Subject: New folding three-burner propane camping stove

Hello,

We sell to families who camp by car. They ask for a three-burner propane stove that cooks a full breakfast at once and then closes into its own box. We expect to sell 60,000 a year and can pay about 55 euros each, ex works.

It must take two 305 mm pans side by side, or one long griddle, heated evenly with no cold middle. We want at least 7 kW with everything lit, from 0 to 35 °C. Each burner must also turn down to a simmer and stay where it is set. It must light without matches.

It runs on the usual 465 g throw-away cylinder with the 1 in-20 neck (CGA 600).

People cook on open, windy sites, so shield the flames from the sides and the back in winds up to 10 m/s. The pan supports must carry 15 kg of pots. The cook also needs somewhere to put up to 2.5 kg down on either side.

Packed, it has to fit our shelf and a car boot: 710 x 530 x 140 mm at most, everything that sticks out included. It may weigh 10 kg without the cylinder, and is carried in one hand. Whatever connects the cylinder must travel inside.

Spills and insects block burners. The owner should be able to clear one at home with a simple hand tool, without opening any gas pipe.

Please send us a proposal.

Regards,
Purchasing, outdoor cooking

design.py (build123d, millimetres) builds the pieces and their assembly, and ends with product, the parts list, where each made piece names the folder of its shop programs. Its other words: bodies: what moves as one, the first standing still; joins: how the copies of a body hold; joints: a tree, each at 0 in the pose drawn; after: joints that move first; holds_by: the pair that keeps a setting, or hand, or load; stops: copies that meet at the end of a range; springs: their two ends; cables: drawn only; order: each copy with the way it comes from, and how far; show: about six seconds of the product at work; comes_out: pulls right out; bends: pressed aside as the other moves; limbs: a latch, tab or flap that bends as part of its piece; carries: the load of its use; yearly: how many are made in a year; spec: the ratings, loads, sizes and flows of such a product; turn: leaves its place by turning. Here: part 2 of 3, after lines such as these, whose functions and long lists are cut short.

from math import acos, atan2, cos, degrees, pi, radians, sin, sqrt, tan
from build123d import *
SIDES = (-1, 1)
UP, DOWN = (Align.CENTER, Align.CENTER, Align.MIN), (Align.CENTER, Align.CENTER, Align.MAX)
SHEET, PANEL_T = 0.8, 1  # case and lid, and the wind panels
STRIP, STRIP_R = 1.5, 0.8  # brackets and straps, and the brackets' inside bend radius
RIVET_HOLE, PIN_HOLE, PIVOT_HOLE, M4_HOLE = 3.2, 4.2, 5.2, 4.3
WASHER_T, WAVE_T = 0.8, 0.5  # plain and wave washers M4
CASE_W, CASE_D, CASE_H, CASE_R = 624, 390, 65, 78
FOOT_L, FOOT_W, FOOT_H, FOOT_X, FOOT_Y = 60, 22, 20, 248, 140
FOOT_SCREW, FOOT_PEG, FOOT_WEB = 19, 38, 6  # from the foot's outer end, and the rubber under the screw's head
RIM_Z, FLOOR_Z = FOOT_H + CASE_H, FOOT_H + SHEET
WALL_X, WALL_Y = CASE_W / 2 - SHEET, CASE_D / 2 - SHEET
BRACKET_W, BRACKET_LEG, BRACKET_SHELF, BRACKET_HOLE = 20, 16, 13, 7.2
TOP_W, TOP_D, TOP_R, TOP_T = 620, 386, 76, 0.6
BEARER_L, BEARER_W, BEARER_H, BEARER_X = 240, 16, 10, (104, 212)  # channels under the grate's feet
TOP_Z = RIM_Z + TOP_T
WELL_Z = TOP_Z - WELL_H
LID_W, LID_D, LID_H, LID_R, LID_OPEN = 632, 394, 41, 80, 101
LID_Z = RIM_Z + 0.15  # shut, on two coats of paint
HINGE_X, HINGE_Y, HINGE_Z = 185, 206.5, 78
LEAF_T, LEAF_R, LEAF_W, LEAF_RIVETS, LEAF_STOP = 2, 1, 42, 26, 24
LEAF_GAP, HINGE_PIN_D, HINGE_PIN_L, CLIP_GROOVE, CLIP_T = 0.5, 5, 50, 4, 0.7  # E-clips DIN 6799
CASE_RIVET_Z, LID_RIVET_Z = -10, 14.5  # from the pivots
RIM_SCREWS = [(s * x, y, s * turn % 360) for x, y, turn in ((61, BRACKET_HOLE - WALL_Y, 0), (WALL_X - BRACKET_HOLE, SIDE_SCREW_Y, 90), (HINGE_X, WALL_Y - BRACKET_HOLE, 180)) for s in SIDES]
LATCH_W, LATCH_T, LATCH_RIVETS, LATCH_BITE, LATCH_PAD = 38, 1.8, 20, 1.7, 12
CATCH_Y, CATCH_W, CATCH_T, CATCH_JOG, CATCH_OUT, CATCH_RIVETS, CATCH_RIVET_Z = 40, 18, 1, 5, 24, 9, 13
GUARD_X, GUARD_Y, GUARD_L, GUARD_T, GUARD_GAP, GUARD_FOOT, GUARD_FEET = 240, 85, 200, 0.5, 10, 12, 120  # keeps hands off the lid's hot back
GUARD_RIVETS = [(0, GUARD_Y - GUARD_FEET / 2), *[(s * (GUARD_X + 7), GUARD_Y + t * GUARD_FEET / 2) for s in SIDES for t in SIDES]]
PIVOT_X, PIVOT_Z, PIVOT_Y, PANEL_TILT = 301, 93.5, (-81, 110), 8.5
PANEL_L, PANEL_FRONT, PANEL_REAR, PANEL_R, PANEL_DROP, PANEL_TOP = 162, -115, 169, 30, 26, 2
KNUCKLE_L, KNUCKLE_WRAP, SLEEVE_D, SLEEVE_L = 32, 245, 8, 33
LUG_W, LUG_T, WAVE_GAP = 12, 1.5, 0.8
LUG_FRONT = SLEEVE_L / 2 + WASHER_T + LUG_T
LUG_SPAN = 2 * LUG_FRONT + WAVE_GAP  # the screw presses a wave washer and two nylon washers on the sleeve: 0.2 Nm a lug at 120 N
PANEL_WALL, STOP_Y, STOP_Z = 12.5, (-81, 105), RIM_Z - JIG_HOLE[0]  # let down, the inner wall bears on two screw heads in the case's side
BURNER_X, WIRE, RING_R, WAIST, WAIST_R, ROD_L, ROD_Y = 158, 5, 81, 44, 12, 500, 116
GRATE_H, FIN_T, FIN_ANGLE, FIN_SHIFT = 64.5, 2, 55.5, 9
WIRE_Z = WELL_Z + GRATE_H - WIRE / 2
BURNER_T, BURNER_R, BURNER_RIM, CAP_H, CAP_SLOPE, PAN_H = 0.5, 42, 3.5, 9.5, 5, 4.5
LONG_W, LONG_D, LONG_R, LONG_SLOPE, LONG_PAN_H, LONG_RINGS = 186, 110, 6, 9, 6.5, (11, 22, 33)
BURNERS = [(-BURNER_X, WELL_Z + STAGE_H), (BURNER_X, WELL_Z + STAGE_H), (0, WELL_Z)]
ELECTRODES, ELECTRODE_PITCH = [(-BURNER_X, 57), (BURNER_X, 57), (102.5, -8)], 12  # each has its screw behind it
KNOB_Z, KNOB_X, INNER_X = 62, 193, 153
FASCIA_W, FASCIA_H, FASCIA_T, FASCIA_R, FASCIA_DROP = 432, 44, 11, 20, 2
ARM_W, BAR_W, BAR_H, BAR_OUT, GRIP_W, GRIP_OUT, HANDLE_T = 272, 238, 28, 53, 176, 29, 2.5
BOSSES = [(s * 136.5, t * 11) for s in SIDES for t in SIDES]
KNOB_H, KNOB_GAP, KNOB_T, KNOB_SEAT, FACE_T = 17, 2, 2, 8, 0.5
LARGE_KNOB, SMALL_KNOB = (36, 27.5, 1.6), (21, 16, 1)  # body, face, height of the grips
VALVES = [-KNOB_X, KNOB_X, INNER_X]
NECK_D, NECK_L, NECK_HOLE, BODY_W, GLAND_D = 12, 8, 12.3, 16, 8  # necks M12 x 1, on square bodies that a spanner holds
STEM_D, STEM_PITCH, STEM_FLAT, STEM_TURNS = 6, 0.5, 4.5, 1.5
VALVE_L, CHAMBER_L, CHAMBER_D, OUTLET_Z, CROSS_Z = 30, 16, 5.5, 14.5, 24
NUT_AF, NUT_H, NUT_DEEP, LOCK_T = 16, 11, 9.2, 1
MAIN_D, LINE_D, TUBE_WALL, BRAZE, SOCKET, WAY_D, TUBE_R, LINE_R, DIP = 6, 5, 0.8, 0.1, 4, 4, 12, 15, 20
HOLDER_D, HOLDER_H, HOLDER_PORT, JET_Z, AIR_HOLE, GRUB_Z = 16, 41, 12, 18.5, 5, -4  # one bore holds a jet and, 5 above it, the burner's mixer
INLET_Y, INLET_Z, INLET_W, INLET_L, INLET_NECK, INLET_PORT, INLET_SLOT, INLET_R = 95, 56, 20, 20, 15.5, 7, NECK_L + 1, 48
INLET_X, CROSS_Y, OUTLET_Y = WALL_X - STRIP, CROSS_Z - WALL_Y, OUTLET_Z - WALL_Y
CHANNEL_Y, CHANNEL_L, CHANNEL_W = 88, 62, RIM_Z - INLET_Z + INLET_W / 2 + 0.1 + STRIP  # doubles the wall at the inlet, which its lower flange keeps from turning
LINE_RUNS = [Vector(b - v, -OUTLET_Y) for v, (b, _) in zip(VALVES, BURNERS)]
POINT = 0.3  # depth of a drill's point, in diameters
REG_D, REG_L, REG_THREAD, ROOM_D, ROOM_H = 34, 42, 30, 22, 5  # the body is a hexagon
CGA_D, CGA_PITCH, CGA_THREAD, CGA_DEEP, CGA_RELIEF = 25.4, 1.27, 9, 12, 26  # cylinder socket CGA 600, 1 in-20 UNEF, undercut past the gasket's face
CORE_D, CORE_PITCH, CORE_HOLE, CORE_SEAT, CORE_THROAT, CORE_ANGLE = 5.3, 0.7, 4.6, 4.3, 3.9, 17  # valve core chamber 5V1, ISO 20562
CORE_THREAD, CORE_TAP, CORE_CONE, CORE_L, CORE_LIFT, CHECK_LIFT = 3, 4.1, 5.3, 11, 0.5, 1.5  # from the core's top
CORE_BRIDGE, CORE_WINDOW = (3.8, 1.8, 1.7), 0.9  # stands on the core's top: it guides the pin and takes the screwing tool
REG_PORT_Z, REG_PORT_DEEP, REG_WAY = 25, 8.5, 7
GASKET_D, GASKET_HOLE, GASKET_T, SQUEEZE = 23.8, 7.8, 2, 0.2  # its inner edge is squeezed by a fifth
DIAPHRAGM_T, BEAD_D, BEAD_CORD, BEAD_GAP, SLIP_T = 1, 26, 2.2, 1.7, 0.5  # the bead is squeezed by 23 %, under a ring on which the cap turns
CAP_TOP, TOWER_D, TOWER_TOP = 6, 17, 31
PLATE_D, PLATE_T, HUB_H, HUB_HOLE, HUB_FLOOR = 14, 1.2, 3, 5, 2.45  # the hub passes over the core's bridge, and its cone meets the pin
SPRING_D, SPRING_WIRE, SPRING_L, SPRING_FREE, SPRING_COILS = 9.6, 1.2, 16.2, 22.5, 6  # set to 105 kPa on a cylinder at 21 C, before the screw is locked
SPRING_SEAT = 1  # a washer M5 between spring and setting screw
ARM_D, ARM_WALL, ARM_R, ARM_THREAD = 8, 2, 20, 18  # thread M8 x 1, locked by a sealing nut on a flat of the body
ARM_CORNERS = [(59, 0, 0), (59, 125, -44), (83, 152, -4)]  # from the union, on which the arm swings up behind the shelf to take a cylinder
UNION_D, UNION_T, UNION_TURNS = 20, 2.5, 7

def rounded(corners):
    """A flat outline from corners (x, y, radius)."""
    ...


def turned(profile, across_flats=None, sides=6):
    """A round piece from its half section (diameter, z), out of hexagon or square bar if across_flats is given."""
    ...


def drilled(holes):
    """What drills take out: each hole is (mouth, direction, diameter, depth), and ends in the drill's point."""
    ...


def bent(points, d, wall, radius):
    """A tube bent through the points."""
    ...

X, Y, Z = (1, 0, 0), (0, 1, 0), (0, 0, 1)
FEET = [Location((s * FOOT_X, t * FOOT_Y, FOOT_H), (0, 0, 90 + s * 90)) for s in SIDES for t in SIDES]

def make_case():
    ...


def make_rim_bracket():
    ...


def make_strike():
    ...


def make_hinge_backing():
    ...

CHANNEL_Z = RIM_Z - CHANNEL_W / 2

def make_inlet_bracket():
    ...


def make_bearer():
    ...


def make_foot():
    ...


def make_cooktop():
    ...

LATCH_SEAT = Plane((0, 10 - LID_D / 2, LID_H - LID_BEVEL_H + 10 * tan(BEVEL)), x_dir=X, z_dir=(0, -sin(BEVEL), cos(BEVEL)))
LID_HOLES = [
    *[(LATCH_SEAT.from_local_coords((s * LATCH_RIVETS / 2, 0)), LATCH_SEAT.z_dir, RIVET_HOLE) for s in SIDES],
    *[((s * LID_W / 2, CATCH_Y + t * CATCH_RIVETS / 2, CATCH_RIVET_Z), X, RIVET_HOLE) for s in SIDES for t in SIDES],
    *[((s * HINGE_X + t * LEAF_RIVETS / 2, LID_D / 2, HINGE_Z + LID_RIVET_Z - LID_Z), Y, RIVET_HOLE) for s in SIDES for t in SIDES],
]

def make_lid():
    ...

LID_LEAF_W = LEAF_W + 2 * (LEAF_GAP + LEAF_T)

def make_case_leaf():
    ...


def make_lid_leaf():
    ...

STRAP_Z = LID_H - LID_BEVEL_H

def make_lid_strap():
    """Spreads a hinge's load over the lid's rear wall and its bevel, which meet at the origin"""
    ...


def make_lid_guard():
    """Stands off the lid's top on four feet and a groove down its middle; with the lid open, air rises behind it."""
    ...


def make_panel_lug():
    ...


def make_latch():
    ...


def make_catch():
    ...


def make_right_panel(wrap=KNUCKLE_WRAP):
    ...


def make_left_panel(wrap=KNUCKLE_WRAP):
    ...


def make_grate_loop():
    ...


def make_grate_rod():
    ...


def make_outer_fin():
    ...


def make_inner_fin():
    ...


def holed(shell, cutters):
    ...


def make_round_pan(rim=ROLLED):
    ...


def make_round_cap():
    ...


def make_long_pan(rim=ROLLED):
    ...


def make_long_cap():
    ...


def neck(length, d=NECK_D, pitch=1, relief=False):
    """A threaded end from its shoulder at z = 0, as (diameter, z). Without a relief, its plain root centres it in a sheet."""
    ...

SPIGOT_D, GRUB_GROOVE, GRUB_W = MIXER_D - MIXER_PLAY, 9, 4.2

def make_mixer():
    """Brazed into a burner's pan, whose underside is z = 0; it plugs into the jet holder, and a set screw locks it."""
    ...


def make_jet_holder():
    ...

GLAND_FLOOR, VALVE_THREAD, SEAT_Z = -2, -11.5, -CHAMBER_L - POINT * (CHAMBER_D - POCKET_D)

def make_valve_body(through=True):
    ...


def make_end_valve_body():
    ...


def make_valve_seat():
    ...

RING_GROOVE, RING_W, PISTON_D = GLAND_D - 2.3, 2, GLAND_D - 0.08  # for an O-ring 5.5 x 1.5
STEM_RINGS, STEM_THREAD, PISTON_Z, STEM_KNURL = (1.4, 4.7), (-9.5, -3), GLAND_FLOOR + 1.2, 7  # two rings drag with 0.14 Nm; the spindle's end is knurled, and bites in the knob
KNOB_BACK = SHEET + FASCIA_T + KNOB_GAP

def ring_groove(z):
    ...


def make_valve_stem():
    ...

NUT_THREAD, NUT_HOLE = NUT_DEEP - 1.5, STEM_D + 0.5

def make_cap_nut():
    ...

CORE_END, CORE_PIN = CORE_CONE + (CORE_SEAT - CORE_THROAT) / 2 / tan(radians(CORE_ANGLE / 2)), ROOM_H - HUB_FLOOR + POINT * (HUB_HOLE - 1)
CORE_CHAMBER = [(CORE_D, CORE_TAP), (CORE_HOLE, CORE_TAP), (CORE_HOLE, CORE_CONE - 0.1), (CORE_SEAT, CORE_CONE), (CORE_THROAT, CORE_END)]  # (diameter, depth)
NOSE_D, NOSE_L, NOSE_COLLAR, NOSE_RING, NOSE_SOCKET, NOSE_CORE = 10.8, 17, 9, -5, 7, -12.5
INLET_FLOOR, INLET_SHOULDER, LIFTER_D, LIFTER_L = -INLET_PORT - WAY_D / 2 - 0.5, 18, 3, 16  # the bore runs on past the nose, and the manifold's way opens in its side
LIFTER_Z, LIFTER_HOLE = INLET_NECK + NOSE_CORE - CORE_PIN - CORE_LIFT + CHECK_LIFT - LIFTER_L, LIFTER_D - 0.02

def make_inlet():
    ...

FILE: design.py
def make_nose():
    outside = [(PISTON_D - 1, -NOSE_L), (PISTON_D, 0.5 - NOSE_L), *ring_groove(NOSE_RING), (PISTON_D, 0), (NOSE_D, 0), (NOSE_D, NOSE_COLLAR)]
    socket = [(ARM_D + BRAZE, NOSE_COLLAR), (ARM_D + BRAZE, NOSE_COLLAR - NOSE_SOCKET), (CORE_THROAT, NOSE_COLLAR - NOSE_SOCKET)]
    return turned([*outside, *socket, *[(d, NOSE_CORE + deep) for d, deep in CORE_CHAMBER[::-1]], (CORE_D, -NOSE_L)])

UNION_DEEP, UNION_THREAD, UNION_HOLE = NOSE_COLLAR + UNION_TURNS, UNION_TURNS + 1.5, ARM_D + 0.2
UNION_H = UNION_DEEP + UNION_T


def make_union_nut():
    """Knurled, and done up by hand."""
    outside = [(UNION_D - 1, 0), (UNION_D, 0.5), (UNION_D, UNION_H - 0.5), (UNION_D - 1, UNION_H)]
    return turned(outside + [(UNION_HOLE, UNION_H), (UNION_HOLE, UNION_DEEP), (NECK_D - 1, UNION_DEEP), (NECK_D - 1, UNION_THREAD), (NECK_D, UNION_THREAD), (NECK_D, 0)])


# Centre lines of the tubes
TUBE_END = BODY_W / 2 - SOCKET
LINE_DROP, DIP_RUN = KNOB_Z - FLOOR_Z - HOLDER_PORT, DIP / tan(radians(60))
LINE_PATHS = [[(0, 0, -TUBE_END), (0, 0, -LINE_DROP), (run.length - HOLDER_D / 2 + SOCKET, 0, -LINE_DROP)] for run in LINE_RUNS]
LINK_PATH = [(INNER_X + TUBE_END, 0, 0), (KNOB_X - TUBE_END, 0, 0)]
CROSS_PATH = [(TUBE_END - KNOB_X, 0, 0), (22 - KNOB_X, 0, 0), (22 + DIP_RUN - KNOB_X, 0, -DIP), (INNER_X - 22 - DIP_RUN, 0, -DIP), (INNER_X - 22, 0, 0), (INNER_X - TUBE_END, 0, 0)]  # dips under the igniter
INLET_PATH = [(KNOB_X + TUBE_END, CROSS_Y, KNOB_Z), *[(INLET_X - INLET_PORT, y, z) for y, z in ((CROSS_Y, KNOB_Z), (-30, KNOB_Z), (10, INLET_Z), (INLET_Y - INLET_W / 2 + SOCKET, INLET_Z))]]
ARM_PATH = [(NOSE_COLLAR - NOSE_SOCKET, 0, 0), *ARM_CORNERS]
ARM_TIP, ARM_WAY = Vector(ARM_PATH[-1]), (Vector(ARM_PATH[-1]) - ARM_PATH[-2]).normalized()


def make_burner_line():
    return bent(LINE_PATHS[0], LINE_D, TUBE_WALL, LINE_R)


def make_centre_line():
    return bent(LINE_PATHS[2], LINE_D, TUBE_WALL, LINE_R)


def make_link_tube():
    return bent(LINK_PATH, MAIN_D, TUBE_WALL, TUBE_R)


def make_cross_tube():
    return bent(CROSS_PATH, MAIN_D, TUBE_WALL, TUBE_R)


def make_inlet_tube():
    return bent(INLET_PATH, MAIN_D, TUBE_WALL, INLET_R)


def make_regulator_arm():
    return bent(ARM_PATH, ARM_D, ARM_WALL, ARM_R)


# Regulator, drawn at work: the spring pushes the diaphragm onto the valve core's pin, and the gas behind the core pushes it back
ROOM_Z, REG_SHOULDER, REG_PLAIN = REG_L - ROOM_H, REG_L - 10, 2.5
PROBE_M, PROBE_PITCH, PROBE_TAP, PROBE_DRILL, PORT_TAP = 6, 0.75, CGA_DEEP + 9.5, CGA_DEEP + 11, REG_PORT_DEEP + 1.5
PROBE_HOLE, LAND_D, BEAD_Z = PROBE_M - PROBE_PITCH, BEAD_D - BEAD_CORD - 0.2, REG_L + DIAPHRAGM_T - BEAD_GAP
REG_HOLES = [((0, -REG_D / 2, REG_PORT_Z), Y, ARM_D - 1, PORT_TAP + 1.5), ((0, -REG_WAY, ROOM_Z), (0, 0, -1), 2.5, ROOM_Z - REG_PORT_Z)]


def make_regulator_body():
    socket = [(CGA_D + 0.6, 0), (CGA_D, 0.3), (CGA_D, CGA_THREAD), (CGA_RELIEF, CGA_THREAD), (CGA_RELIEF, CGA_DEEP)]
    bore = [(PROBE_M, CGA_DEEP), (PROBE_M, PROBE_TAP), (PROBE_HOLE, PROBE_TAP), (PROBE_HOLE, PROBE_DRILL), (CORE_THROAT, PROBE_DRILL + 0.4), *[(d, ROOM_Z - deep) for d, deep in CORE_CHAMBER[::-1]], (CORE_D, ROOM_Z)]
    top = [(ROOM_D, ROOM_Z), (ROOM_D, REG_L), (LAND_D, REG_L), (LAND_D, BEAD_Z), (REG_THREAD - 1.4, BEAD_Z), *[(d, REG_SHOULDER + z) for d, z in neck(REG_L - REG_SHOULDER - REG_PLAIN, REG_THREAD, relief=True)[::-1]]]
    with BuildPart() as body:
        add(turned(socket + bore + top + [(REG_D - 0.4, REG_SHOULDER), (REG_D + 6, REG_SHOULDER - 2), (REG_D + 6, 2), (REG_D - 0.4, 0)], REG_D))
        add(drilled(REG_HOLES), mode=Mode.SUBTRACT)
        with Locations(Plane.XZ.offset(REG_D / 2) * Pos(0, REG_PORT_Z)):
            Cylinder(ARM_D / 2, PORT_TAP, align=DOWN, mode=Mode.SUBTRACT)
    return body.part


REG_SEAL = REG_L + DIAPHRAGM_T + SLIP_T
CAP_SKIRT = REG_SEAL - REG_SHOULDER  # goes home on the body's shoulder, and so sets the diaphragm's squeeze
CAP_THREAD, CAP_ROOM, SETTING_D, SETTING_PITCH, TOWER_TAP = -1.6, 3, 12, 1.75, TOWER_TOP - 16
TOWER_BORE = SETTING_D - SETTING_PITCH
CAP_VENT = [((TOWER_D / 2, 0, CAP_TOP + 4), (-1, 0, 0), 1.5, 5)]


def make_regulator_cap():
    """z = 0 is the shoulder that bears on the slip ring."""
    inside = [(REG_THREAD, -CAP_SKIRT), (REG_THREAD, CAP_THREAD), (REG_THREAD - 1, CAP_THREAD), (REG_THREAD - 1, 0), (ROOM_D, 0), (ROOM_D, CAP_ROOM), (TOWER_BORE, CAP_ROOM)]
    tower = [(TOWER_BORE, TOWER_TAP), (SETTING_D, TOWER_TAP), (SETTING_D, TOWER_TOP), (TOWER_D - 1, TOWER_TOP), (TOWER_D, TOWER_TOP - 0.5), (TOWER_D, CAP_TOP)]
    return holed(turned(inside + tower + [(REG_D - 4, CAP_TOP), (REG_D, CAP_TOP - 2), (REG_D, -CAP_SKIRT)]), drilled(CAP_VENT))


PROBE_D, PROBE_BORE, PROBE_L, PROBE_AF, PROBE_HEX, PROBE_SEAT, PROBE_THREAD = 5.5, 2.5, 15, 10, 3, 8, 8  # CGA 600 probe
PROBE_NECK = GASKET_T * (1 - SQUEEZE)
FILTER_D, FILTER_L = 3.6, 2  # a strainer in the probe's inner end; its gauze is too fine to draw
PROBE_TIP = -PROBE_NECK - PROBE_HEX - PROBE_L
PROBE_END, PROBE_HOLES = PROBE_TIP + 2.5, [((PROBE_D / 2, 0, PROBE_TIP + 3.5), (-1, 0, 0), 1.5, PROBE_D)]


def make_probe():
    """Its closed tip pushes the cylinder's valve open, and the gas comes in through the cross hole."""
    tip = [(0, PROBE_TIP), (PROBE_D - 1, PROBE_TIP), (PROBE_D, PROBE_TIP + 1), (PROBE_D, PROBE_TIP + PROBE_L), (PROBE_AF + 2, PROBE_TIP + PROBE_L), (PROBE_AF + 2, -PROBE_NECK)]
    pocket = [(FILTER_D - 0.02, PROBE_THREAD), (FILTER_D - 0.02, PROBE_THREAD - FILTER_L)]
    bore = [*pocket, (PROBE_BORE, PROBE_THREAD - FILTER_L), (PROBE_BORE, PROBE_END), (0, PROBE_END - POINT * PROBE_BORE)]
    return holed(turned(tip + [(PROBE_SEAT, -PROBE_NECK), (PROBE_SEAT, 0), *neck(PROBE_THREAD, PROBE_M, PROBE_PITCH, relief=True), *bore], PROBE_AF), drilled(PROBE_HOLES))


def disc(d, t, hole=0):
    return turned([(hole, 0), (d, 0), (d, t), (hole, t)])


def make_gasket():
    return disc(GASKET_D, GASKET_T, GASKET_HOLE)


def make_diaphragm():
    with BuildPart() as diaphragm:
        Cylinder(BEAD_D / 2, DIAPHRAGM_T, align=UP)
        Torus(BEAD_D / 2, BEAD_CORD / 2)
    return diaphragm.part


SLIP_D = REG_THREAD - 1.3


def make_slip_ring():
    return disc(SLIP_D, SLIP_T, ROOM_D)


HUB_D = SPRING_D - 2 * SPRING_WIRE - 0.4
HUB_VENT = [((HUB_D / 2, 0, PLATE_T + HUB_H - 1.3), (-1, 0, 0), 1.5, HUB_D)]  # lets the gas out while the hub rests on the core


def make_diaphragm_plate():
    hub = [(HUB_D, PLATE_T), (HUB_D, PLATE_T + HUB_H), (HUB_HOLE, PLATE_T + HUB_H), (HUB_HOLE, HUB_FLOOR), (0, HUB_FLOOR - POINT * HUB_HOLE)]
    return holed(turned([(0, 0), (PLATE_D, 0), (PLATE_D, PLATE_T), *hub]), drilled(HUB_VENT))


def make_regulator_spring():
    return disc(SPRING_D, SPRING_L, SPRING_D - 2 * SPRING_WIRE)


def handle_form(skin=0):
    """The handle and the two control surrounds as a solid, skin under their outer faces; z points to the cook."""
    with BuildPart() as bar:
        with BuildSketch(Pos(Y=-FASCIA_DROP)):
            Rectangle(ARM_W - 2 * skin, FASCIA_H - 2 * skin - 0.6)
        with BuildSketch(Plane.XY.offset(BAR_OUT - skin)):
            Rectangle(BAR_W - 1.3 * skin, BAR_H - 1.3 * skin)
        loft(ruled=True)
        fillet(bar.edges().group_by(Axis.Z)[-1], 4.5 - skin)
    with BuildPart() as form:
        with BuildSketch(Pos(Y=-FASCIA_DROP)):
            RectangleRounded(FASCIA_W - 2 * skin, FASCIA_H - 2 * skin, FASCIA_R - skin)
        extrude(amount=FASCIA_T - skin, taper=3)
        fillet(form.edges().group_by(Axis.Z)[-1], 3.5 - skin)
        add(bar)
    return form.part


def make_handle():
    with BuildPart() as handle:
        add(handle_form())
        add(handle_form(HANDLE_T), mode=Mode.SUBTRACT)
        with BuildSketch(Plane.XY.offset(BAR_OUT - 1)):  # ribs close the arms and stiffen the bar
            with GridLocations((GRIP_W + 4) / 4, 0, 5, 1):
                Rectangle(2.1, FASCIA_H + 10)
        add(extrude(amount=1 - BAR_OUT, taper=0.5, mode=Mode.PRIVATE) & handle_form(1))
        with BuildSketch(Plane.XZ):  # the opening for the hand
            add(rounded([(-GRIP_W / 2, -1, 0), (GRIP_W / 2, -1, 0), (GRIP_W / 2 - 5, GRIP_OUT, 16), (5 - GRIP_W / 2, GRIP_OUT, 16)]))
        extrude(amount=FASCIA_H, both=True, mode=Mode.SUBTRACT)
        with Locations(*BOSSES):
            Cone(4, 4.2, FASCIA_T - 1, align=UP)
            Cylinder(1.75, FASCIA_T - 1.6, align=UP, mode=Mode.SUBTRACT)
        with Locations(*[(x, 0) for x in (*VALVES, -INNER_X)]):
            Hole(NUT_AF / 2 + 2)
    return handle.part


def knob_form(d, grip):
    with BuildPart() as form:
        Cone(d / 2 + 0.4, d / 2 - 0.4, KNOB_H, align=UP)
        fillet(form.edges().group_by(Axis.Z)[-1], grip)
        with PolarLocations(d / 2 - grip, 8, 22.5):
            Cone(2.3 * grip, 1.5 * grip, KNOB_H - 2 * grip, align=UP)
    return form.part


def knob(d, face, grip):
    deep = KNOB_H - FACE_T - KNOB_T
    with BuildPart() as piece:
        add(knob_form(d, grip))
        Cone(d / 2 + 0.2 - KNOB_T, d / 2 - 0.4 - KNOB_T, deep, align=UP, mode=Mode.SUBTRACT)
        Cone(4.8, 5, deep, align=UP)
        fillet(piece.edges().filter_by_position(Axis.Z, deep - 0.01, deep + 0.01).filter_by(lambda e: e.is_closed), 0.6)
        with BuildSketch():  # grips the 6 mm D-shaft
            Circle(STEM_D / 2 - 0.04)
            with Locations((0, STEM_FLAT - 0.04)):
                Rectangle(STEM_D, STEM_D, mode=Mode.SUBTRACT)
        extrude(amount=deep, mode=Mode.SUBTRACT)
        Cone(STEM_D / 2 + 0.4, STEM_D / 2 + 0.1, deep - KNOB_SEAT, align=UP, mode=Mode.SUBTRACT)
        with Locations((0, 0, KNOB_H)):
            Cylinder(face / 2 + 0.1, FACE_T, align=DOWN, mode=Mode.SUBTRACT)
    return piece.part


def make_large_knob():
    return knob(*LARGE_KNOB)


def make_small_knob():
    return knob(*SMALL_KNOB)


def make_large_face():
    return disc(LARGE_KNOB[1], FACE_T)

def make_small_face():
    return disc(SMALL_KNOB[1], FACE_T)


# Bought parts
IGNITER_L, IGNITER_STROKE, IGNITER_LOCK, IGNITER_PINS = 39, 8, 0.6, [(-3.5, -3.5), (3.5, -3.5), (3.5, 3.5), (-3.5, 3.5)]  # a short unit with three outlets and an earth pin
SHROUD_D, SHROUD_L, IGNITER_PIN_L = 3.6, 9, 6  # each pin stands deep in its own insulating shroud
ELECTRODE_UP, ELECTRODE_DOWN, ELECTRODE_T, ELECTRODE_CRIMP = 20, 10, 1.2, -4  # the lead is crimped on inside the ceramic
SPARKS = [(14, 2.6), (8.5, 4.6)]  # reach and rise of the wires: they end 4 from a round and from the long burner's rim, which lifts out past them
TAG_T, TAG_L, TAG_BARREL, LEAD_Z = 1.6, 14, 4.2, 28


def make_screw(d, length, head, height, point):
    with BuildPart() as screw:
        add(turned([(0, -length), (0.2 * d if point else 0.8 * d, -length), (d, (0.8 if point else 0.12) * d - length), (d, 0), (head, 0), (head, height), (0, height)]))
        fillet(screw.edges().filter_by(GeomType.CIRCLE).sort_by(Axis.Z)[-1], 0.55 * height)
        with Locations((0, 0, height)):
            with PolarLocations(0, 2, angular_range=180):
                Box(0.55 * head, 0.12 * head, height, mode=Mode.SUBTRACT)
    return screw.part


def make_rivet(d, grip):
    r, h = 0.875 * d, 0.6 * d
    with BuildPart() as rivet:
        with BuildSketch(Plane.XZ):
            with BuildLine():
                RadiusArc((0, h), (r, 0), (r * r + h * h) / (2 * h))
                Polyline((r, 0), (d / 2, 0), (d / 2, -grip), (r, -grip))
                RadiusArc((r, -grip), (0, -grip - h), (r * r + h * h) / (2 * h))
                Line((0, -grip - h), (0, h))
            make_face()
        revolve(axis=Axis.Z)
    return rivet.part


def make_nut(d, across_flats, height):
    return turned([(d, 0), (1.2 * across_flats, 0), (1.2 * across_flats, height - 0.8), (across_flats, height), (d, height)], across_flats)


CLIP_Z = -LID_LEAF_W - 0.5 - CLIP_T


def make_hinge_pin():
    groove = [(HINGE_PIN_D, CLIP_Z), (CLIP_GROOVE, CLIP_Z), (CLIP_GROOVE, CLIP_Z + CLIP_T + 0.05), (HINGE_PIN_D, CLIP_Z + CLIP_T + 0.05)]
    return turned([(0, -HINGE_PIN_L), (HINGE_PIN_D - 1, -HINGE_PIN_L), (HINGE_PIN_D, 0.5 - HINGE_PIN_L), *groove, (HINGE_PIN_D, 0), (8, 0), (8, 1.1), (7, 1.6), (0, 1.6)])


def make_clip():
    return holed(disc(9, CLIP_T, CLIP_GROOVE), Pos(X=3) * Box(6, 3.3, 2))


def make_lock_washer(d, t, hole):
    with BuildPart() as washer:
        add(disc(d, t, hole))
        with PolarLocations(hole / 2, 10):
            Box((d - hole) / 2, 1.6, 3 * t, mode=Mode.SUBTRACT)
    return washer.part


def make_o_ring():
    return Torus((5.5 + 1.5) / 2, 1.5 / 2)


def make_jet(bore):
    return turned([(2.2, -4), (4.2, -4), (5, -3.6), (5, 0), (7, 0), (7, 3), (5.4, 3), (3.6, 4), (bore, 4), (bore, 3.2), (2.2, 2.3)], 6)

def make_set_screw(d, length):
    with BuildPart() as screw:
        add(turned([(0, -length), (d - 1, -length), (d, 0.5 - length), (d, 0), (0, 0)]))
        with BuildSketch():
            RegularPolygon(d / 4, 6, major_radius=False)
        extrude(amount=-0.39 * length, mode=Mode.SUBTRACT)
    return screw.part


def make_lifter_pin():
    return turned([(0, 0), (LIFTER_D - 0.6, 0), (LIFTER_D, 0.3), (LIFTER_D, LIFTER_L - 0.3), (LIFTER_D - 0.6, LIFTER_L), (0, LIFTER_L)])


def make_valve_core():
    """Screwed down until its conical seal is wedged in the chamber's cone."""
    seal = [(CORE_SEAT - 0.2, CORE_CONE - 1), (CORE_SEAT, CORE_CONE - 1), *CORE_CHAMBER[-2:], (3.2, CORE_END)]
    with BuildPart() as core:
        add(turned([(d, -deep) for d, deep in [(2.4, 0), (CORE_D, 0), (CORE_D, CORE_THREAD), (CORE_SEAT - 0.2, CORE_THREAD), *seal, (3.2, CORE_L), (2.4, CORE_L)]]))
        Box(*CORE_BRIDGE, align=UP)
        Cylinder(1.2, CORE_WINDOW, align=UP, mode=Mode.SUBTRACT)
        Hole(0.55)
    return core.part


def make_core_pin():
    return turned([(0, CORE_PIN), (1, CORE_PIN), (1, -CORE_L - CORE_LIFT), (3.2, -CORE_L - CORE_LIFT), (3.2, -CORE_L - 3), (0, -CORE_L - 3)])


def make_igniter():
    with BuildPart() as body:
        add(turned([(0, -IGNITER_L), (15, -IGNITER_L), (15, -10), (18, -10), (18, 0), (24, 0), (24, 2), (22, 3), (12.9, 3), (12.9, -IGNITER_STROKE - 2), (0, -IGNITER_STROKE - 2)]))
        with Locations(*[(x, y, -IGNITER_L) for x, y in IGNITER_PINS]):
            Cylinder(SHROUD_D / 2, SHROUD_L, align=UP, mode=Mode.SUBTRACT)
            with Locations((0, 0, SHROUD_L)):
                Cylinder(1.2, IGNITER_PIN_L, align=DOWN)
    return body.part


def make_igniter_button():
    with BuildPart() as button:
        add(turned([(0, -2), (12.5, -2), (12.5, 3 + IGNITER_STROKE), (16, 3 + IGNITER_STROKE), (16, 25), (0, 25)]))
        fillet(button.edges().filter_by(GeomType.CIRCLE).sort_by(Axis.Z)[-1], 5)
    return button.part


def make_electrode():
    collar = [(5, ELECTRODE_T), (8, ELECTRODE_T), (8, ELECTRODE_T + 4), (5, ELECTRODE_T + 4)]
    recess = [(1.5, ELECTRODE_CRIMP), (3.2, ELECTRODE_CRIMP), (3.2, -ELECTRODE_DOWN), (5, -ELECTRODE_DOWN)]
    return turned([*recess, *collar, (5, ELECTRODE_UP - 0.5), (4, ELECTRODE_UP), (1.5, ELECTRODE_UP)])


def make_electrode_wire(reach, rise):
    with BuildPart() as wire:
        with BuildLine():
            FilletPolyline((0, 0, ELECTRODE_CRIMP), (0, 0, ELECTRODE_UP + rise), (-reach, 0, ELECTRODE_UP + rise), radius=1.8)
        with BuildSketch(Plane.XY.offset(ELECTRODE_CRIMP)):
            Circle(0.75)
        sweep()
    return wire.part


def make_electrode_bracket():
    with BuildPart() as bracket:
        with BuildSketch(Pos(X=ELECTRODE_PITCH / 2)):
            SlotCenterToCenter(ELECTRODE_PITCH, 12)
        extrude(amount=ELECTRODE_T)
        Hole(2.5)
        with Locations((ELECTRODE_PITCH, 0)):
            Hole(M4_HOLE / 2)
    return bracket.part


def make_earth_tag():
    with BuildPart() as tag:
        with BuildSketch():
            Circle(4)
            Rectangle(TAG_L - 6, TAG_BARREL - 1, align=(Align.MIN, Align.CENTER))
            Circle(M4_HOLE / 2, mode=Mode.SUBTRACT)
        extrude(amount=TAG_T)
        with BuildSketch(Plane((TAG_L, 0, TAG_BARREL / 2), z_dir=X)):
            Circle(TAG_BARREL / 2)
            Circle(1.3, mode=Mode.SUBTRACT)
        extrude(amount=-7)
    return tag.part


def on(origin, z, x=X):
    """A place by its origin, z axis and x axis."""
    return Plane(origin, x_dir=x, z_dir=z).location


FRONT = (0, -1, 0)
LID = Pos(0, HINGE_Y, HINGE_Z) * Rot(X=-LID_OPEN) * Pos(0, -HINGE_Y, LID_Z - HINGE_Z)
PANELS = [Pos(s * PIVOT_X, 0, PIVOT_Z) * Rot(Y=-s * PANEL_TILT) for s in SIDES]
AT_VALVE = [on((x, -WALL_Y, KNOB_Z), FRONT) for x in VALVES]
AT_BURNER = [Pos(x, 0, FLOOR_Z + HOLDER_H) for x, _ in BURNERS]
AT_HOLDER = [on((x, 0, FLOOR_Z), Z, -run) for (x, _), run in zip(BURNERS, LINE_RUNS)]
AT_ELECTRODE = [Pos(x, y, WELL_Z) * Rot(Z=90) for x, y in ELECTRODES]
AT_ELECTRODE_NUT = [on((x, y + ELECTRODE_PITCH, WELL_Z - TOP_T - under), (0, 0, -1)) for (x, y), under in zip(ELECTRODES, (TAG_T, 0, TOP_T))]
AT_TAG = AT_ELECTRODE_NUT[0] * Pos(Z=-TAG_T)
AT_IGNITER = on((-INNER_X, -CASE_D / 2, KNOB_Z), FRONT)
AT_CATCH = [LID * on((s * (LID_W / 2 - SHEET), CATCH_Y, 0), (-s, 0, 0), Z) for s in SIDES]
AT_PIVOT = [on((s * (HINGE_X + LID_LEAF_W / 2), HINGE_Y, HINGE_Z), (s, 0, 0), Z) for s in SIDES]
AT_LUG = [on((s * PIVOT_X, y, PIVOT_Z), FRONT) for s in SIDES for y in PIVOT_Y]
AT_STOP = [on((s * CASE_W / 2, y, STOP_Z), (s, 0, 0), Y) for s in SIDES for y in STOP_Y]
AT_INLET = on((INLET_X, INLET_Y, INLET_Z), X, FRONT)
UNION = AT_INLET * Pos(Z=INLET_NECK)
CHECK_VALVE = UNION * Pos(Z=NOSE_CORE) * Rot(X=180)
REG_AXIS = ARM_WAY * ARM_WAY.X - X  # square to the arm's end; the cylinder lies out to the right, its valve end up
REGULATOR = on(UNION.position + ARM_TIP, REG_AXIS, ARM_WAY.cross(REG_AXIS)) * Pos(0, REG_D / 2 - REG_PORT_DEEP, -REG_PORT_Z)
SPRING_Z = REG_L + DIAPHRAGM_T + PLATE_T

if __name__ == "__main__":
    rim_bracket, foot, case_leaf, lid_leaf, lug, catch = make_rim_bracket(), make_foot(), make_case_leaf(), make_lid_leaf(), make_panel_lug(), make_catch()
    rod, outer_fin, inner_fin, round_pan, round_cap, mixer = make_grate_rod(), make_outer_fin(), make_inner_fin(), make_round_pan(), make_round_cap(), make_mixer()
    holder, valve_body, seat, stem, cap_nut, line, plate = make_jet_holder(), make_valve_body(), make_valve_seat(), make_valve_stem(), make_cap_nut(), make_burner_line(), make_diaphragm_plate()
    large_knob, large_face, o_ring, jet, core, core_pin = make_large_knob(), make_large_face(), make_o_ring(), make_jet(0.4), make_valve_core(), make_core_pin()
    electrode, electrode_wire, electrode_bracket, electrode_nut = make_electrode(), make_electrode_wire(*SPARKS[0]), make_electrode_bracket(), make_nut(4, 7, 3.2)
    rim_screw, tapping_screw, foot_screw, m4_screw = make_screw(2.9, 6.5, 5.5, 2.4, True), make_screw(4.2, 9.5, 8, 3.5, True), make_screw(4, 14, 8, 3.1, False), make_screw(4, 8, 8, 3.1, False)
    leaf_rivet, catch_rivet, latch_rivet, guard_rivet = [make_rivet(3, SHEET + t) for t in (STRIP + LEAF_T, CATCH_T, LATCH_T, GUARD_T)]
    panel_screw, lock_nut, sleeve, bearer, strap = make_screw(4, 45, 8, 3.1, False), make_nut(4, 7, 5), disc(SLEEVE_D, SLEEVE_L, PIN_HOLE), make_bearer(), make_lid_strap()
    backing, hinge_pin, clip, holder_screw, burner_screw = make_hinge_backing(), make_hinge_pin(), make_clip(), make_screw(4, 6, 8, 3.1, False), make_set_screw(4, 4)
    lock_washer, wave_washer, washer = make_lock_washer(20.5, LOCK_T, 13), disc(9, WAVE_T, M4_HOLE), disc(9, WASHER_T, M4_HOLE)
    fins = {k: [Plane((s * (BURNER_X + k * FIN_SHIFT), 0, WELL_Z), x_dir=(way := Vector(s * k * cos(radians(FIN_ANGLE)), t * sin(radians(FIN_ANGLE)))), z_dir=way.cross(Vector(Z))).location for s in SIDES for t in SIDES] for k in SIDES}
    assembly = Compound(children=[
        Pos(Z=FOOT_H) * make_case(),  # Case-1
        *[Pos(x, y, RIM_Z) * Rot(Z=turn) * Pos(Y=-BRACKET_HOLE) * rim_bracket for x, y, turn in RIM_SCREWS[:3]],  # Rim bracket
        *[Pos(s * WALL_X, y, RIM_Z) * Rot(Z=s * 90) * rim_bracket for s, y in ((-1, STOP_Y[0]), (-1, STOP_Y[1]), (1, STOP_Y[0]))],  # Rim bracket
        *[Pos(s * HINGE_X, WALL_Y, RIM_Z) * Rot(Z=180) * backing for s in SIDES],  # Hinge backing
        on((WALL_X, CHANNEL_Y, CHANNEL_Z), (-1, 0, 0), Z) * make_inlet_bracket(),  # Inlet bracket-1
        Pos(0, -WALL_Y, RIM_Z) * make_strike(),  # Strike-1
        *[at * foot for at in FEET],  # Foot
        *[at * Pos(FOOT_SCREW, 0, -FOOT_WEB) * Rot(X=180) * foot_screw for at in FEET],  # Foot screw
        *[at * Pos(FOOT_SCREW, 0, SHEET) * lock_nut for at in FEET],  # Foot nut
        *[on((s * HINGE_X, CASE_D / 2, HINGE_Z), Y, (-1, 0, 0)) * case_leaf for s in SIDES],  # Case leaf
        *[on((s * HINGE_X + t * LEAF_RIVETS / 2, WALL_Y - STRIP, HINGE_Z + CASE_RIVET_Z), FRONT) * leaf_rivet for s in SIDES for t in SIDES],  # Leaf rivet
        AT_VALVE[0] * make_end_valve_body(),  # End valve body-1
        *[at * valve_body for at in AT_VALVE[1:]],  # Valve body
        Pos(0, CROSS_Y, KNOB_Z) * make_link_tube(),  # Link tube-1
        Pos(0, CROSS_Y, KNOB_Z) * make_cross_tube(),  # Cross tube-1
        make_inlet_tube(),  # Inlet tube-1
        AT_INLET * make_inlet(),  # Inlet-1
        AT_INLET * Pos(Z=LIFTER_Z) * make_lifter_pin(),  # Lifter pin-1
        *[on((x, OUTLET_Y, KNOB_Z), Z, run) * line for x, run in zip(VALVES[:2], LINE_RUNS)],  # Burner line
        on((INNER_X, OUTLET_Y, KNOB_Z), Z, LINE_RUNS[2]) * make_centre_line(),  # Centre line-1
        *[at * holder for at in AT_HOLDER],  # Jet holder
        *[at * Pos(Z=-SHEET - WAVE_T) * wave_washer for at in AT_HOLDER],  # Wave washer
        *[at * Pos(Z=-SHEET - WAVE_T) * Rot(X=180) * holder_screw for at in AT_HOLDER],  # Holder screw
        *[at * Pos(Z=JET_Z) * jet for at in AT_HOLDER[:2]],  # Jet
        AT_HOLDER[2] * Pos(Z=JET_Z) * make_jet(0.35),  # Centre jet-1
        *[at * seat for at in AT_VALVE],  # Valve seat
        *[at * stem for at in AT_VALVE],  # Valve stem
        *[at * Pos(Z=z) * o_ring for at in AT_VALVE for z in STEM_RINGS],  # O-ring
        *[at * Pos(Z=SHEET) * lock_washer for at in AT_VALVE],  # Lock washer
        *[at * Pos(Z=SHEET + LOCK_T) * cap_nut for at in AT_VALVE],  # Cap nut
        *[at * Pos(Z=KNOB_BACK) * large_knob for at in AT_VALVE[:2]],  # Large knob
        AT_VALVE[2] * Pos(Z=KNOB_BACK) * make_small_knob(),  # Small knob-1
        *[at * Pos(Z=KNOB_BACK + KNOB_H - FACE_T) * large_face for at in AT_VALVE[:2]],  # Large face
        AT_VALVE[2] * Pos(Z=KNOB_BACK + KNOB_H - FACE_T) * make_small_face(),  # Small face-1
        AT_IGNITER * make_igniter(),  # Igniter-1
        AT_IGNITER * make_igniter_button(),  # Igniter button-1
        AT_IGNITER * Pos(Z=-SHEET - IGNITER_LOCK) * make_lock_washer(24, IGNITER_LOCK, 18.3),  # Igniter washer-1
        AT_IGNITER * Pos(Z=-SHEET - IGNITER_LOCK) * Rot(X=180) * make_nut(18, 22, 4),  # Igniter nut-1
        on((0, -CASE_D / 2, KNOB_Z), FRONT) * make_handle(),  # Handle-1
        *[on((x, -WALL_Y, KNOB_Z + z), Y) * tapping_screw for x, z in BOSSES],  # Handle screw
        *[at * washer for at in AT_STOP],  # Stop washer
        *[at * Pos(Z=WASHER_T) * tapping_screw for at in AT_STOP],  # Stop screw
        Pos(Z=RIM_Z) * make_cooktop(),  # Cooktop-1
        *[on((s * x, -BEARER_L / 2, WELL_Z - TOP_T), Z, Y) * bearer for s in SIDES for x in BEARER_X],  # Bearer
        *[Pos(x, y, TOP_Z) * rim_screw for x, y, _ in RIM_SCREWS],  # Rim screw
        *[at * mixer for at in AT_BURNER],  # Mixer
        *[at * round_pan for at in AT_BURNER[:2]],  # Round pan
        *[at * Pos(Z=PAN_H + BURNER_T) * round_cap for at in AT_BURNER[:2]],  # Round cap
        AT_BURNER[2] * make_long_pan(),  # Long pan-1
        AT_BURNER[2] * Pos(Z=LONG_PAN_H + BURNER_T) * make_long_cap(),  # Long cap-1
        *[at * Pos(-GRUB_GROOVE / 2 - 4, 0, HOLDER_H + GRUB_Z) * Rot(Y=-90) * burner_screw for at in AT_HOLDER],  # Burner screw
        AT_INLET * Pos(Z=STRIP + SHEET) * lock_washer,  # Lock washer-4
        AT_INLET * Pos(Z=STRIP + SHEET + LOCK_T) * make_nut(NECK_D, 17, 4),  # Neck nut-1
        *[at * electrode for at in AT_ELECTRODE],  # Electrode
        *[at * electrode_wire for at in AT_ELECTRODE[:2]],  # Electrode wire
        AT_ELECTRODE[2] * Rot(Z=-90) * make_electrode_wire(*SPARKS[1]),  # Centre electrode wire-1
        *[at * electrode_bracket for at in AT_ELECTRODE],  # Electrode bracket
        *[at * Pos(ELECTRODE_PITCH, 0, ELECTRODE_T) * m4_screw for at in AT_ELECTRODE],  # Electrode screw
        AT_TAG * make_earth_tag(),  # Earth tag-1
        *[at * wave_washer for at in AT_ELECTRODE_NUT],  # Wave washer
        *[at * Pos(Z=WAVE_T) * electrode_nut for at in AT_ELECTRODE_NUT],  # Electrode nut

        *[Pos(s * PIVOT_X, y + WAVE_GAP / 2, TOP_Z) * Rot(Z=90) * lug for s in SIDES for y in PIVOT_Y],  # Panel lug
        *[at * Pos(Z=LUG_FRONT) * panel_screw for at in AT_LUG],  # Panel screw
        *[at * Pos(Z=-SLEEVE_L / 2) * sleeve for at in AT_LUG],  # Sleeve
        *[at * Pos(Z=z) * washer for at in AT_LUG for z in (SLEEVE_L / 2, -SLEEVE_L / 2 - WASHER_T)],  # Friction washer
        *[at * Pos(Z=LUG_T - LUG_FRONT - WAVE_T) * wave_washer for at in AT_LUG],  # Wave washer
        *[at * Pos(Z=LUG_FRONT - LUG_SPAN) * Rot(X=180) * lock_nut for at in AT_LUG],  # Panel nut
        PANELS[0] * make_left_panel(),  # Left panel-1
        PANELS[1] * make_right_panel(),  # Right panel-1
        Pos(Z=WIRE_Z) * make_grate_loop(),  # Grate loop-1
        *[on((0, s * ROD_Y, WIRE_Z), X, Y) * rod for s in SIDES],  # Grate rod
        *[at * outer_fin for at in fins[1]],  # Outer fin
        *[at * inner_fin for at in fins[-1]],  # Inner fin
        LID * make_lid(),  # Lid-1
        *[LID * Pos(s * HINGE_X, LID_D / 2, STRAP_Z) * strap for s in SIDES],  # Lid strap
        *[LID * on((s * HINGE_X, LID_D / 2 + STRIP, HINGE_Z - LID_Z), Y, (-1, 0, 0)) * lid_leaf for s in SIDES],  # Lid leaf

        *[LID * on(at, Y) * Pos(Z=STRIP + LEAF_T) * leaf_rivet for at, _, _ in LID_HOLES[6:]],  # Lid rivet
        *[at * hinge_pin for at in AT_PIVOT],  # Hinge pin
        *[at * Pos(Z=CLIP_Z) * clip for at in AT_PIVOT],  # Hinge clip
        LID * make_latch(),  # Latch-1
        *[LID * LATCH_SEAT.location * Pos(s * LATCH_RIVETS / 2, 0) * latch_rivet for s in SIDES],  # Latch rivet
        *[at * catch for at in AT_CATCH],  # Catch
        *[at * Pos(CATCH_RIVET_Z, t * CATCH_RIVETS / 2, CATCH_T) * catch_rivet for at in AT_CATCH for t in SIDES],  # Catch rivet
        LID * Pos(0, GUARD_Y, LID_H) * make_lid_guard(),  # Lid guard-1
        *[LID * Pos(x, y, LID_H + GUARD_T) * guard_rivet for x, y in GUARD_RIVETS],  # Guard rivet
        UNION * make_nose(),  # Nose-1
        UNION * Pos(Z=NOSE_RING) * o_ring,  # O-ring
        UNION * Pos(Z=NOSE_COLLAR - UNION_DEEP) * make_union_nut(),  # Union nut-1
        Pos(UNION.position) * make_regulator_arm(),  # Regulator arm-1
        REGULATOR * on((0, -REG_D / 2, REG_PORT_Z), FRONT) * make_nut(ARM_D, 13, 6.5),  # Sealing nut-1
        REGULATOR * make_regulator_body(),  # Regulator body-1
        REGULATOR * Pos(Z=CGA_DEEP) * make_probe(),  # Probe-1
        REGULATOR * Pos(Z=CGA_DEEP + PROBE_THREAD - FILTER_L) * disc(FILTER_D, FILTER_L, PROBE_BORE),  # Gas filter-1
        REGULATOR * Pos(Z=CGA_DEEP - GASKET_T) * make_gasket(),  # Gasket-1
        *[at * core for at in (REGULATOR * Pos(Z=ROOM_Z), CHECK_VALVE)],  # Valve core
        *[at * core_pin for at in (REGULATOR * Pos(Z=ROOM_Z), CHECK_VALVE * Pos(Z=CORE_LIFT - CHECK_LIFT))],  # Core pin
        REGULATOR * Pos(Z=REG_L) * Rot(X=180) * plate,  # Diaphragm plate-1
        REGULATOR * Pos(Z=REG_L) * make_diaphragm(),  # Diaphragm-1
        REGULATOR * Pos(Z=REG_L + DIAPHRAGM_T) * plate,  # Diaphragm plate-2
        REGULATOR * Pos(Z=REG_L + DIAPHRAGM_T) * make_slip_ring(),  # Slip ring-1
        REGULATOR * Pos(Z=SPRING_Z) * make_regulator_spring(),  # Regulator spring-1
        REGULATOR * Pos(Z=REG_SEAL) * make_regulator_cap(),  # Regulator cap-1
        REGULATOR * Pos(Z=SPRING_Z + SPRING_L) * disc(10, SPRING_SEAT, 5.3),  # Spring seat-1
        REGULATOR * Pos(Z=SPRING_Z + SPRING_L + SPRING_SEAT + SETTING_D) * make_set_screw(SETTING_D, SETTING_D),  # Setting screw-1
    ])


def copies(name, count, first=1):
    return [f"{name}-{k}" for k in range(first, first + count)]


def made(name, material, finish, **more):
    return {name: {"folder": name.lower().replace(" ", "_"), "material": material, "finish": finish, **more}}


def thread(male, d, pitch, start, end):
    start, end = [(0, 0, p) if isinstance(p, (int, float)) else p for p in (start, end)]
    return {"male": male, "d": d, "pitch": pitch, "from": start, "to": end}


def bought(name, what, material, finish, grams, *threads):
    return {name: {"bought": what, "material": material, "finish": finish, "grams": grams, "threads": list(threads)}}


def put(names, way, travel):
    return {"put": [names] if isinstance(names, str) else names, "from": tuple(way), "travel": travel}


def point(place, *at):
    return tuple((place * Pos(*at)).position)


def heading(place, *way):
    return tuple(Vector(point(place, *way)) - place.position)


def lead(pin, d, finish, lane, *through):
    """A cable from one of the igniter's pins, down under the well, back along x = lane, and on through (point, direction)."""
    x, y = IGNITER_PINS[pin]
    start = [*[(point(AT_IGNITER, x, y, z - IGNITER_L), BACK) for z in (SHROUD_L - IGNITER_PIN_L, 0)], ((x - INNER_X, -128, LEAD_Z + 8 + y / 2), BACK), ((lane, -70, LEAD_Z), BACK), ((lane, 15, LEAD_Z), BACK)]
    return {"d": d, "finish": finish, "through": [["case", at, way] for at, way in (*start, *through)]}


def rise(k, way):
    """A lead comes along the floor, heading way, and turns up into an electrode."""
    at = AT_ELECTRODE[k]
    return (tuple(Vector(point(at, 0, 0, LEAD_Z - WELL_Z)) - Vector(way) * 12), way), (point(at, 0, 0, -ELECTRODE_DOWN), Z), (point(at, 0, 0, ELECTRODE_CRIMP), Z)


BACK, BELOW, LEFT = Y, (0, 0, -1), (-1, 0, 0)
STEEL, STAINLESS, BRASS = "steel DC01", "stainless steel 430", "brass C360"
BLACK, BRIGHT = "#1c1b1a paint", "stainless steel"
IGNITER, ELECTRODE, CORE = "piezo igniter M18x1.5, push button, three shrouded outlets and earth pin, 14 kV, 30 N", "spark electrode on a bracket for an M4 screw, ceramic 5 x 30, with its lead, wire bent to order", "tyre-type valve core 5V1, short, NBR seals"
VALVE_THREADS = [thread(True, NECK_D, 1, 1.5, NECK_L), thread(False, STEM_D, STEM_PITCH, GLAND_FLOOR, VALVE_THREAD)]
TAPS, VALVE_BODIES = ["left", "right", "centre"], ["End valve body-1", "Valve body-1", "Valve body-2"]
KNOBS, FACES = ["Large knob-1", "Large knob-2", "Small knob-1"], ["Large face-1", "Large face-2", "Small face-1"]
LINES, JETS = ["Burner line-1", "Burner line-2", "Centre line-1"], ["Jet-1", "Jet-2", "Centre jet-1"]
PANS, CAPS = ["Round pan-1", "Round pan-2", "Long pan-1"], ["Round cap-1", "Round cap-2", "Long cap-1"]
SPARK_WIRES = ["Electrode wire-1", "Electrode wire-2", "Centre electrode wire-1"]
BRACKETS = [*copies("Rim bracket", 6), *copies("Hinge backing", 2), "Inlet bracket-1", "Strike-1"]
WINGS, FINS = ["Left panel-1", "Right panel-1"], copies("Outer fin", 4) + copies("Inner fin", 4)
OPEN, RELEASE = 360 * STEM_TURNS, 6.5
RAISED, LOCKED, HOOKED = 83, 80, 20.3  # the catches pass the keyholes; the panels then lean out, and hang on their necks
UNDONE, ARM_SWING, HUB_DROP = 360 * (UNION_TURNS + 0.5), 33, round(ROOM_H - PLATE_T - HUB_H, 1)  # swung up, the arm holds a cylinder at 26 degrees, its base on the table
FOLDED = round(180 - PANEL_TILT + degrees((PANEL_DROP + PIVOT_Z - WELL_Z - GRATE_H) / PANEL_L) - 0.01, 2)
REG_UP, LID_IN, LID_BACK = heading(REGULATOR, 0, 0, 1), heading(LID, 0, 0, -1), heading(LID, 0, 1, 0)
REG_DOWN, SEAT_OUT, LID_OUT = heading(REGULATOR, 0, 0, -1), heading(LID, *LATCH_SEAT.z_dir), heading(LID, 0, 0, 1)
GAS_ROOM, MANIFOLD = point(REGULATOR, ROOM_D / 2 - 2, 0, ROOM_Z + 2), point(AT_VALVE[1], BODY_W / 2, 0, -CROSS_Z)

product = {
    "name": "Three-burner folding propane stove",
    "yearly": 60000,
    "pieces": {
        **made("Case", STEEL, BLACK), **made("Rim bracket", STEEL, BLACK), **made("Strike", STEEL, BLACK), **made("Foot", "rubber EPDM", "black rubber"),
        **made("Hinge backing", STEEL, BLACK), **made("Inlet bracket", STEEL, BLACK),
        **made("Cooktop", STAINLESS, BRIGHT), **made("Bearer", STAINLESS, BRIGHT), **made("Panel lug", STAINLESS, BRIGHT),
        **made("Left panel", STAINLESS, BRIGHT, set=True), **made("Right panel", STAINLESS, BRIGHT, set=True),
        **made("Lid", STEEL, "#3f7a48 paint"), **made("Lid guard", STAINLESS, BRIGHT), **made("Latch", "PA6", "#c8282a plastic"), **made("Catch", STAINLESS, BRIGHT),
        **made("Case leaf", STEEL, "zinc steel"), **made("Lid leaf", STEEL, "zinc steel"), **made("Lid strap", STEEL, "zinc steel"),
        **made("Grate loop", "mild steel S235", "chrome"), **made("Grate rod", "mild steel S235", "chrome"), **made("Outer fin", STEEL, "chrome"), **made("Inner fin", STEEL, "chrome"),
        **made("Round pan", STAINLESS, BRIGHT, set=True), **made("Round cap", STAINLESS, BRIGHT), **made("Long pan", STAINLESS, BRIGHT, set=True), **made("Long cap", STAINLESS, BRIGHT),
        **made("Handle", "PA6-GF30", "#2c2c2c plastic"), **made("Large knob", "PA6", "#242424 plastic"), **made("Small knob", "PA6", "#242424 plastic"),
        **made("Large face", "aluminium 5052-H32", "aluminium"), **made("Small face", "aluminium 5052-H32", "aluminium"),
        **made("Mixer", BRASS, "brass"), **made("Jet holder", BRASS, "brass"),
        **made("Valve body", BRASS, "brass", threads=VALVE_THREADS), **made("End valve body", BRASS, "brass", threads=VALVE_THREADS),
        **made("Valve seat", BRASS, "brass"), **made("Valve stem", BRASS, "brass", threads=[thread(True, STEM_D, STEM_PITCH, *STEM_THREAD)]),
        **made("Cap nut", BRASS, "brass", threads=[thread(False, NECK_D, 1, 0, NUT_THREAD)]), **made("Union nut", BRASS, "brass", threads=[thread(False, NECK_D, 1, 0, UNION_THREAD)]),
        **made("Inlet", BRASS, "brass", threads=[thread(True, NECK_D, 1, 1.5, INLET_NECK)]), **made("Nose", BRASS, "brass"),
        **made("Burner line", "copper", "copper"), **made("Centre line", "copper", "copper"),
        **made("Link tube", "copper", "copper"), **made("Cross tube", "copper", "copper"), **made("Inlet tube", "copper", "copper"),
        **made("Regulator arm", "stainless steel 304", BRIGHT, threads=[thread(True, ARM_D, 1, tuple(ARM_TIP), tuple(ARM_TIP - ARM_WAY * ARM_THREAD))]),
        **made("Regulator body", "aluminium 6061-T6", "aluminium", threads=[
            thread(False, CGA_D, CGA_PITCH, 0, CGA_THREAD), thread(False, PROBE_M, PROBE_PITCH, CGA_DEEP, PROBE_TAP), thread(True, REG_THREAD, 1, REG_SHOULDER + 1.5, REG_L - REG_PLAIN),
            thread(False, ARM_D, 1, (0, -REG_D / 2, REG_PORT_Z), (0, PORT_TAP - REG_D / 2, REG_PORT_Z))]),
        **made("Regulator cap", "aluminium 6061-T6", "aluminium", threads=[thread(False, REG_THREAD, 1, -CAP_SKIRT, CAP_THREAD)]),
        **made("Probe", BRASS, "brass", threads=[thread(True, PROBE_M, PROBE_PITCH, 1.5, PROBE_THREAD)]),
        **made("Gasket", "rubber NBR", "black rubber"), **made("Diaphragm", "rubber NBR", "black rubber"), **made("Diaphragm plate", BRASS, "brass"), **made("Slip ring", STAINLESS, BRIGHT),
        **made("Regulator spring", "stainless steel 304", BRIGHT),  # hard-drawn spring wire
        **bought("Jet", "gas jet M5, 0.40 mm", "brass", "brass", 1.3, thread(True, 5, 0.8, -4, 0)),
        **bought("Centre jet", "gas jet M5, 0.35 mm", "brass", "brass", 1.3, thread(True, 5, 0.8, -4, 0)),  # at 105 kPa the three jets give 8.2 kW
        **bought("Neck nut", "thin panel nut M12x1, hexagon 17, 4 thick, brass", "brass", "brass", 5, thread(False, NECK_D, 1, 0, 4)),
        **bought("Sealing nut", "self-sealing nut M8x1, hexagon 13, 6.5 high, with a bonded NBR ring", "stainless steel", BRIGHT, 5, thread(False, ARM_D, 1, 0, 6.5)),
        **bought("Lock washer", "toothed lock washer DIN 6797 J, 13 x 20.5 x 1", "spring steel", "zinc steel", 1.3),
        **bought("Igniter", IGNITER, "glass-filled pa6", "black plastic", 16, thread(True, 18, 1.5, 0, -10)),
        **bought("Igniter button", IGNITER, "pa6", "#e0202a plastic", 3),
        **bought("Igniter washer", "toothed lock washer for a panel bush M18, 18.3 x 24 x 0.6", "spring steel", "zinc steel", 0.7),
        **bought("Igniter nut", "thin panel nut M18x1.5, hexagon 22, 4 thick, steel", "zinc steel", "zinc steel", 5, thread(False, 18, 1.5, 0, 4)),
        **bought("Electrode", ELECTRODE, "alumina ceramic", "white glazed ceramic", 2.4), **bought("Electrode bracket", ELECTRODE, "stainless steel 304", BRIGHT, 2.4),
        **bought("Electrode wire", ELECTRODE, "heat-resisting steel", BRIGHT, 0.6), **bought("Centre electrode wire", ELECTRODE, "heat-resisting steel", BRIGHT, 0.6),
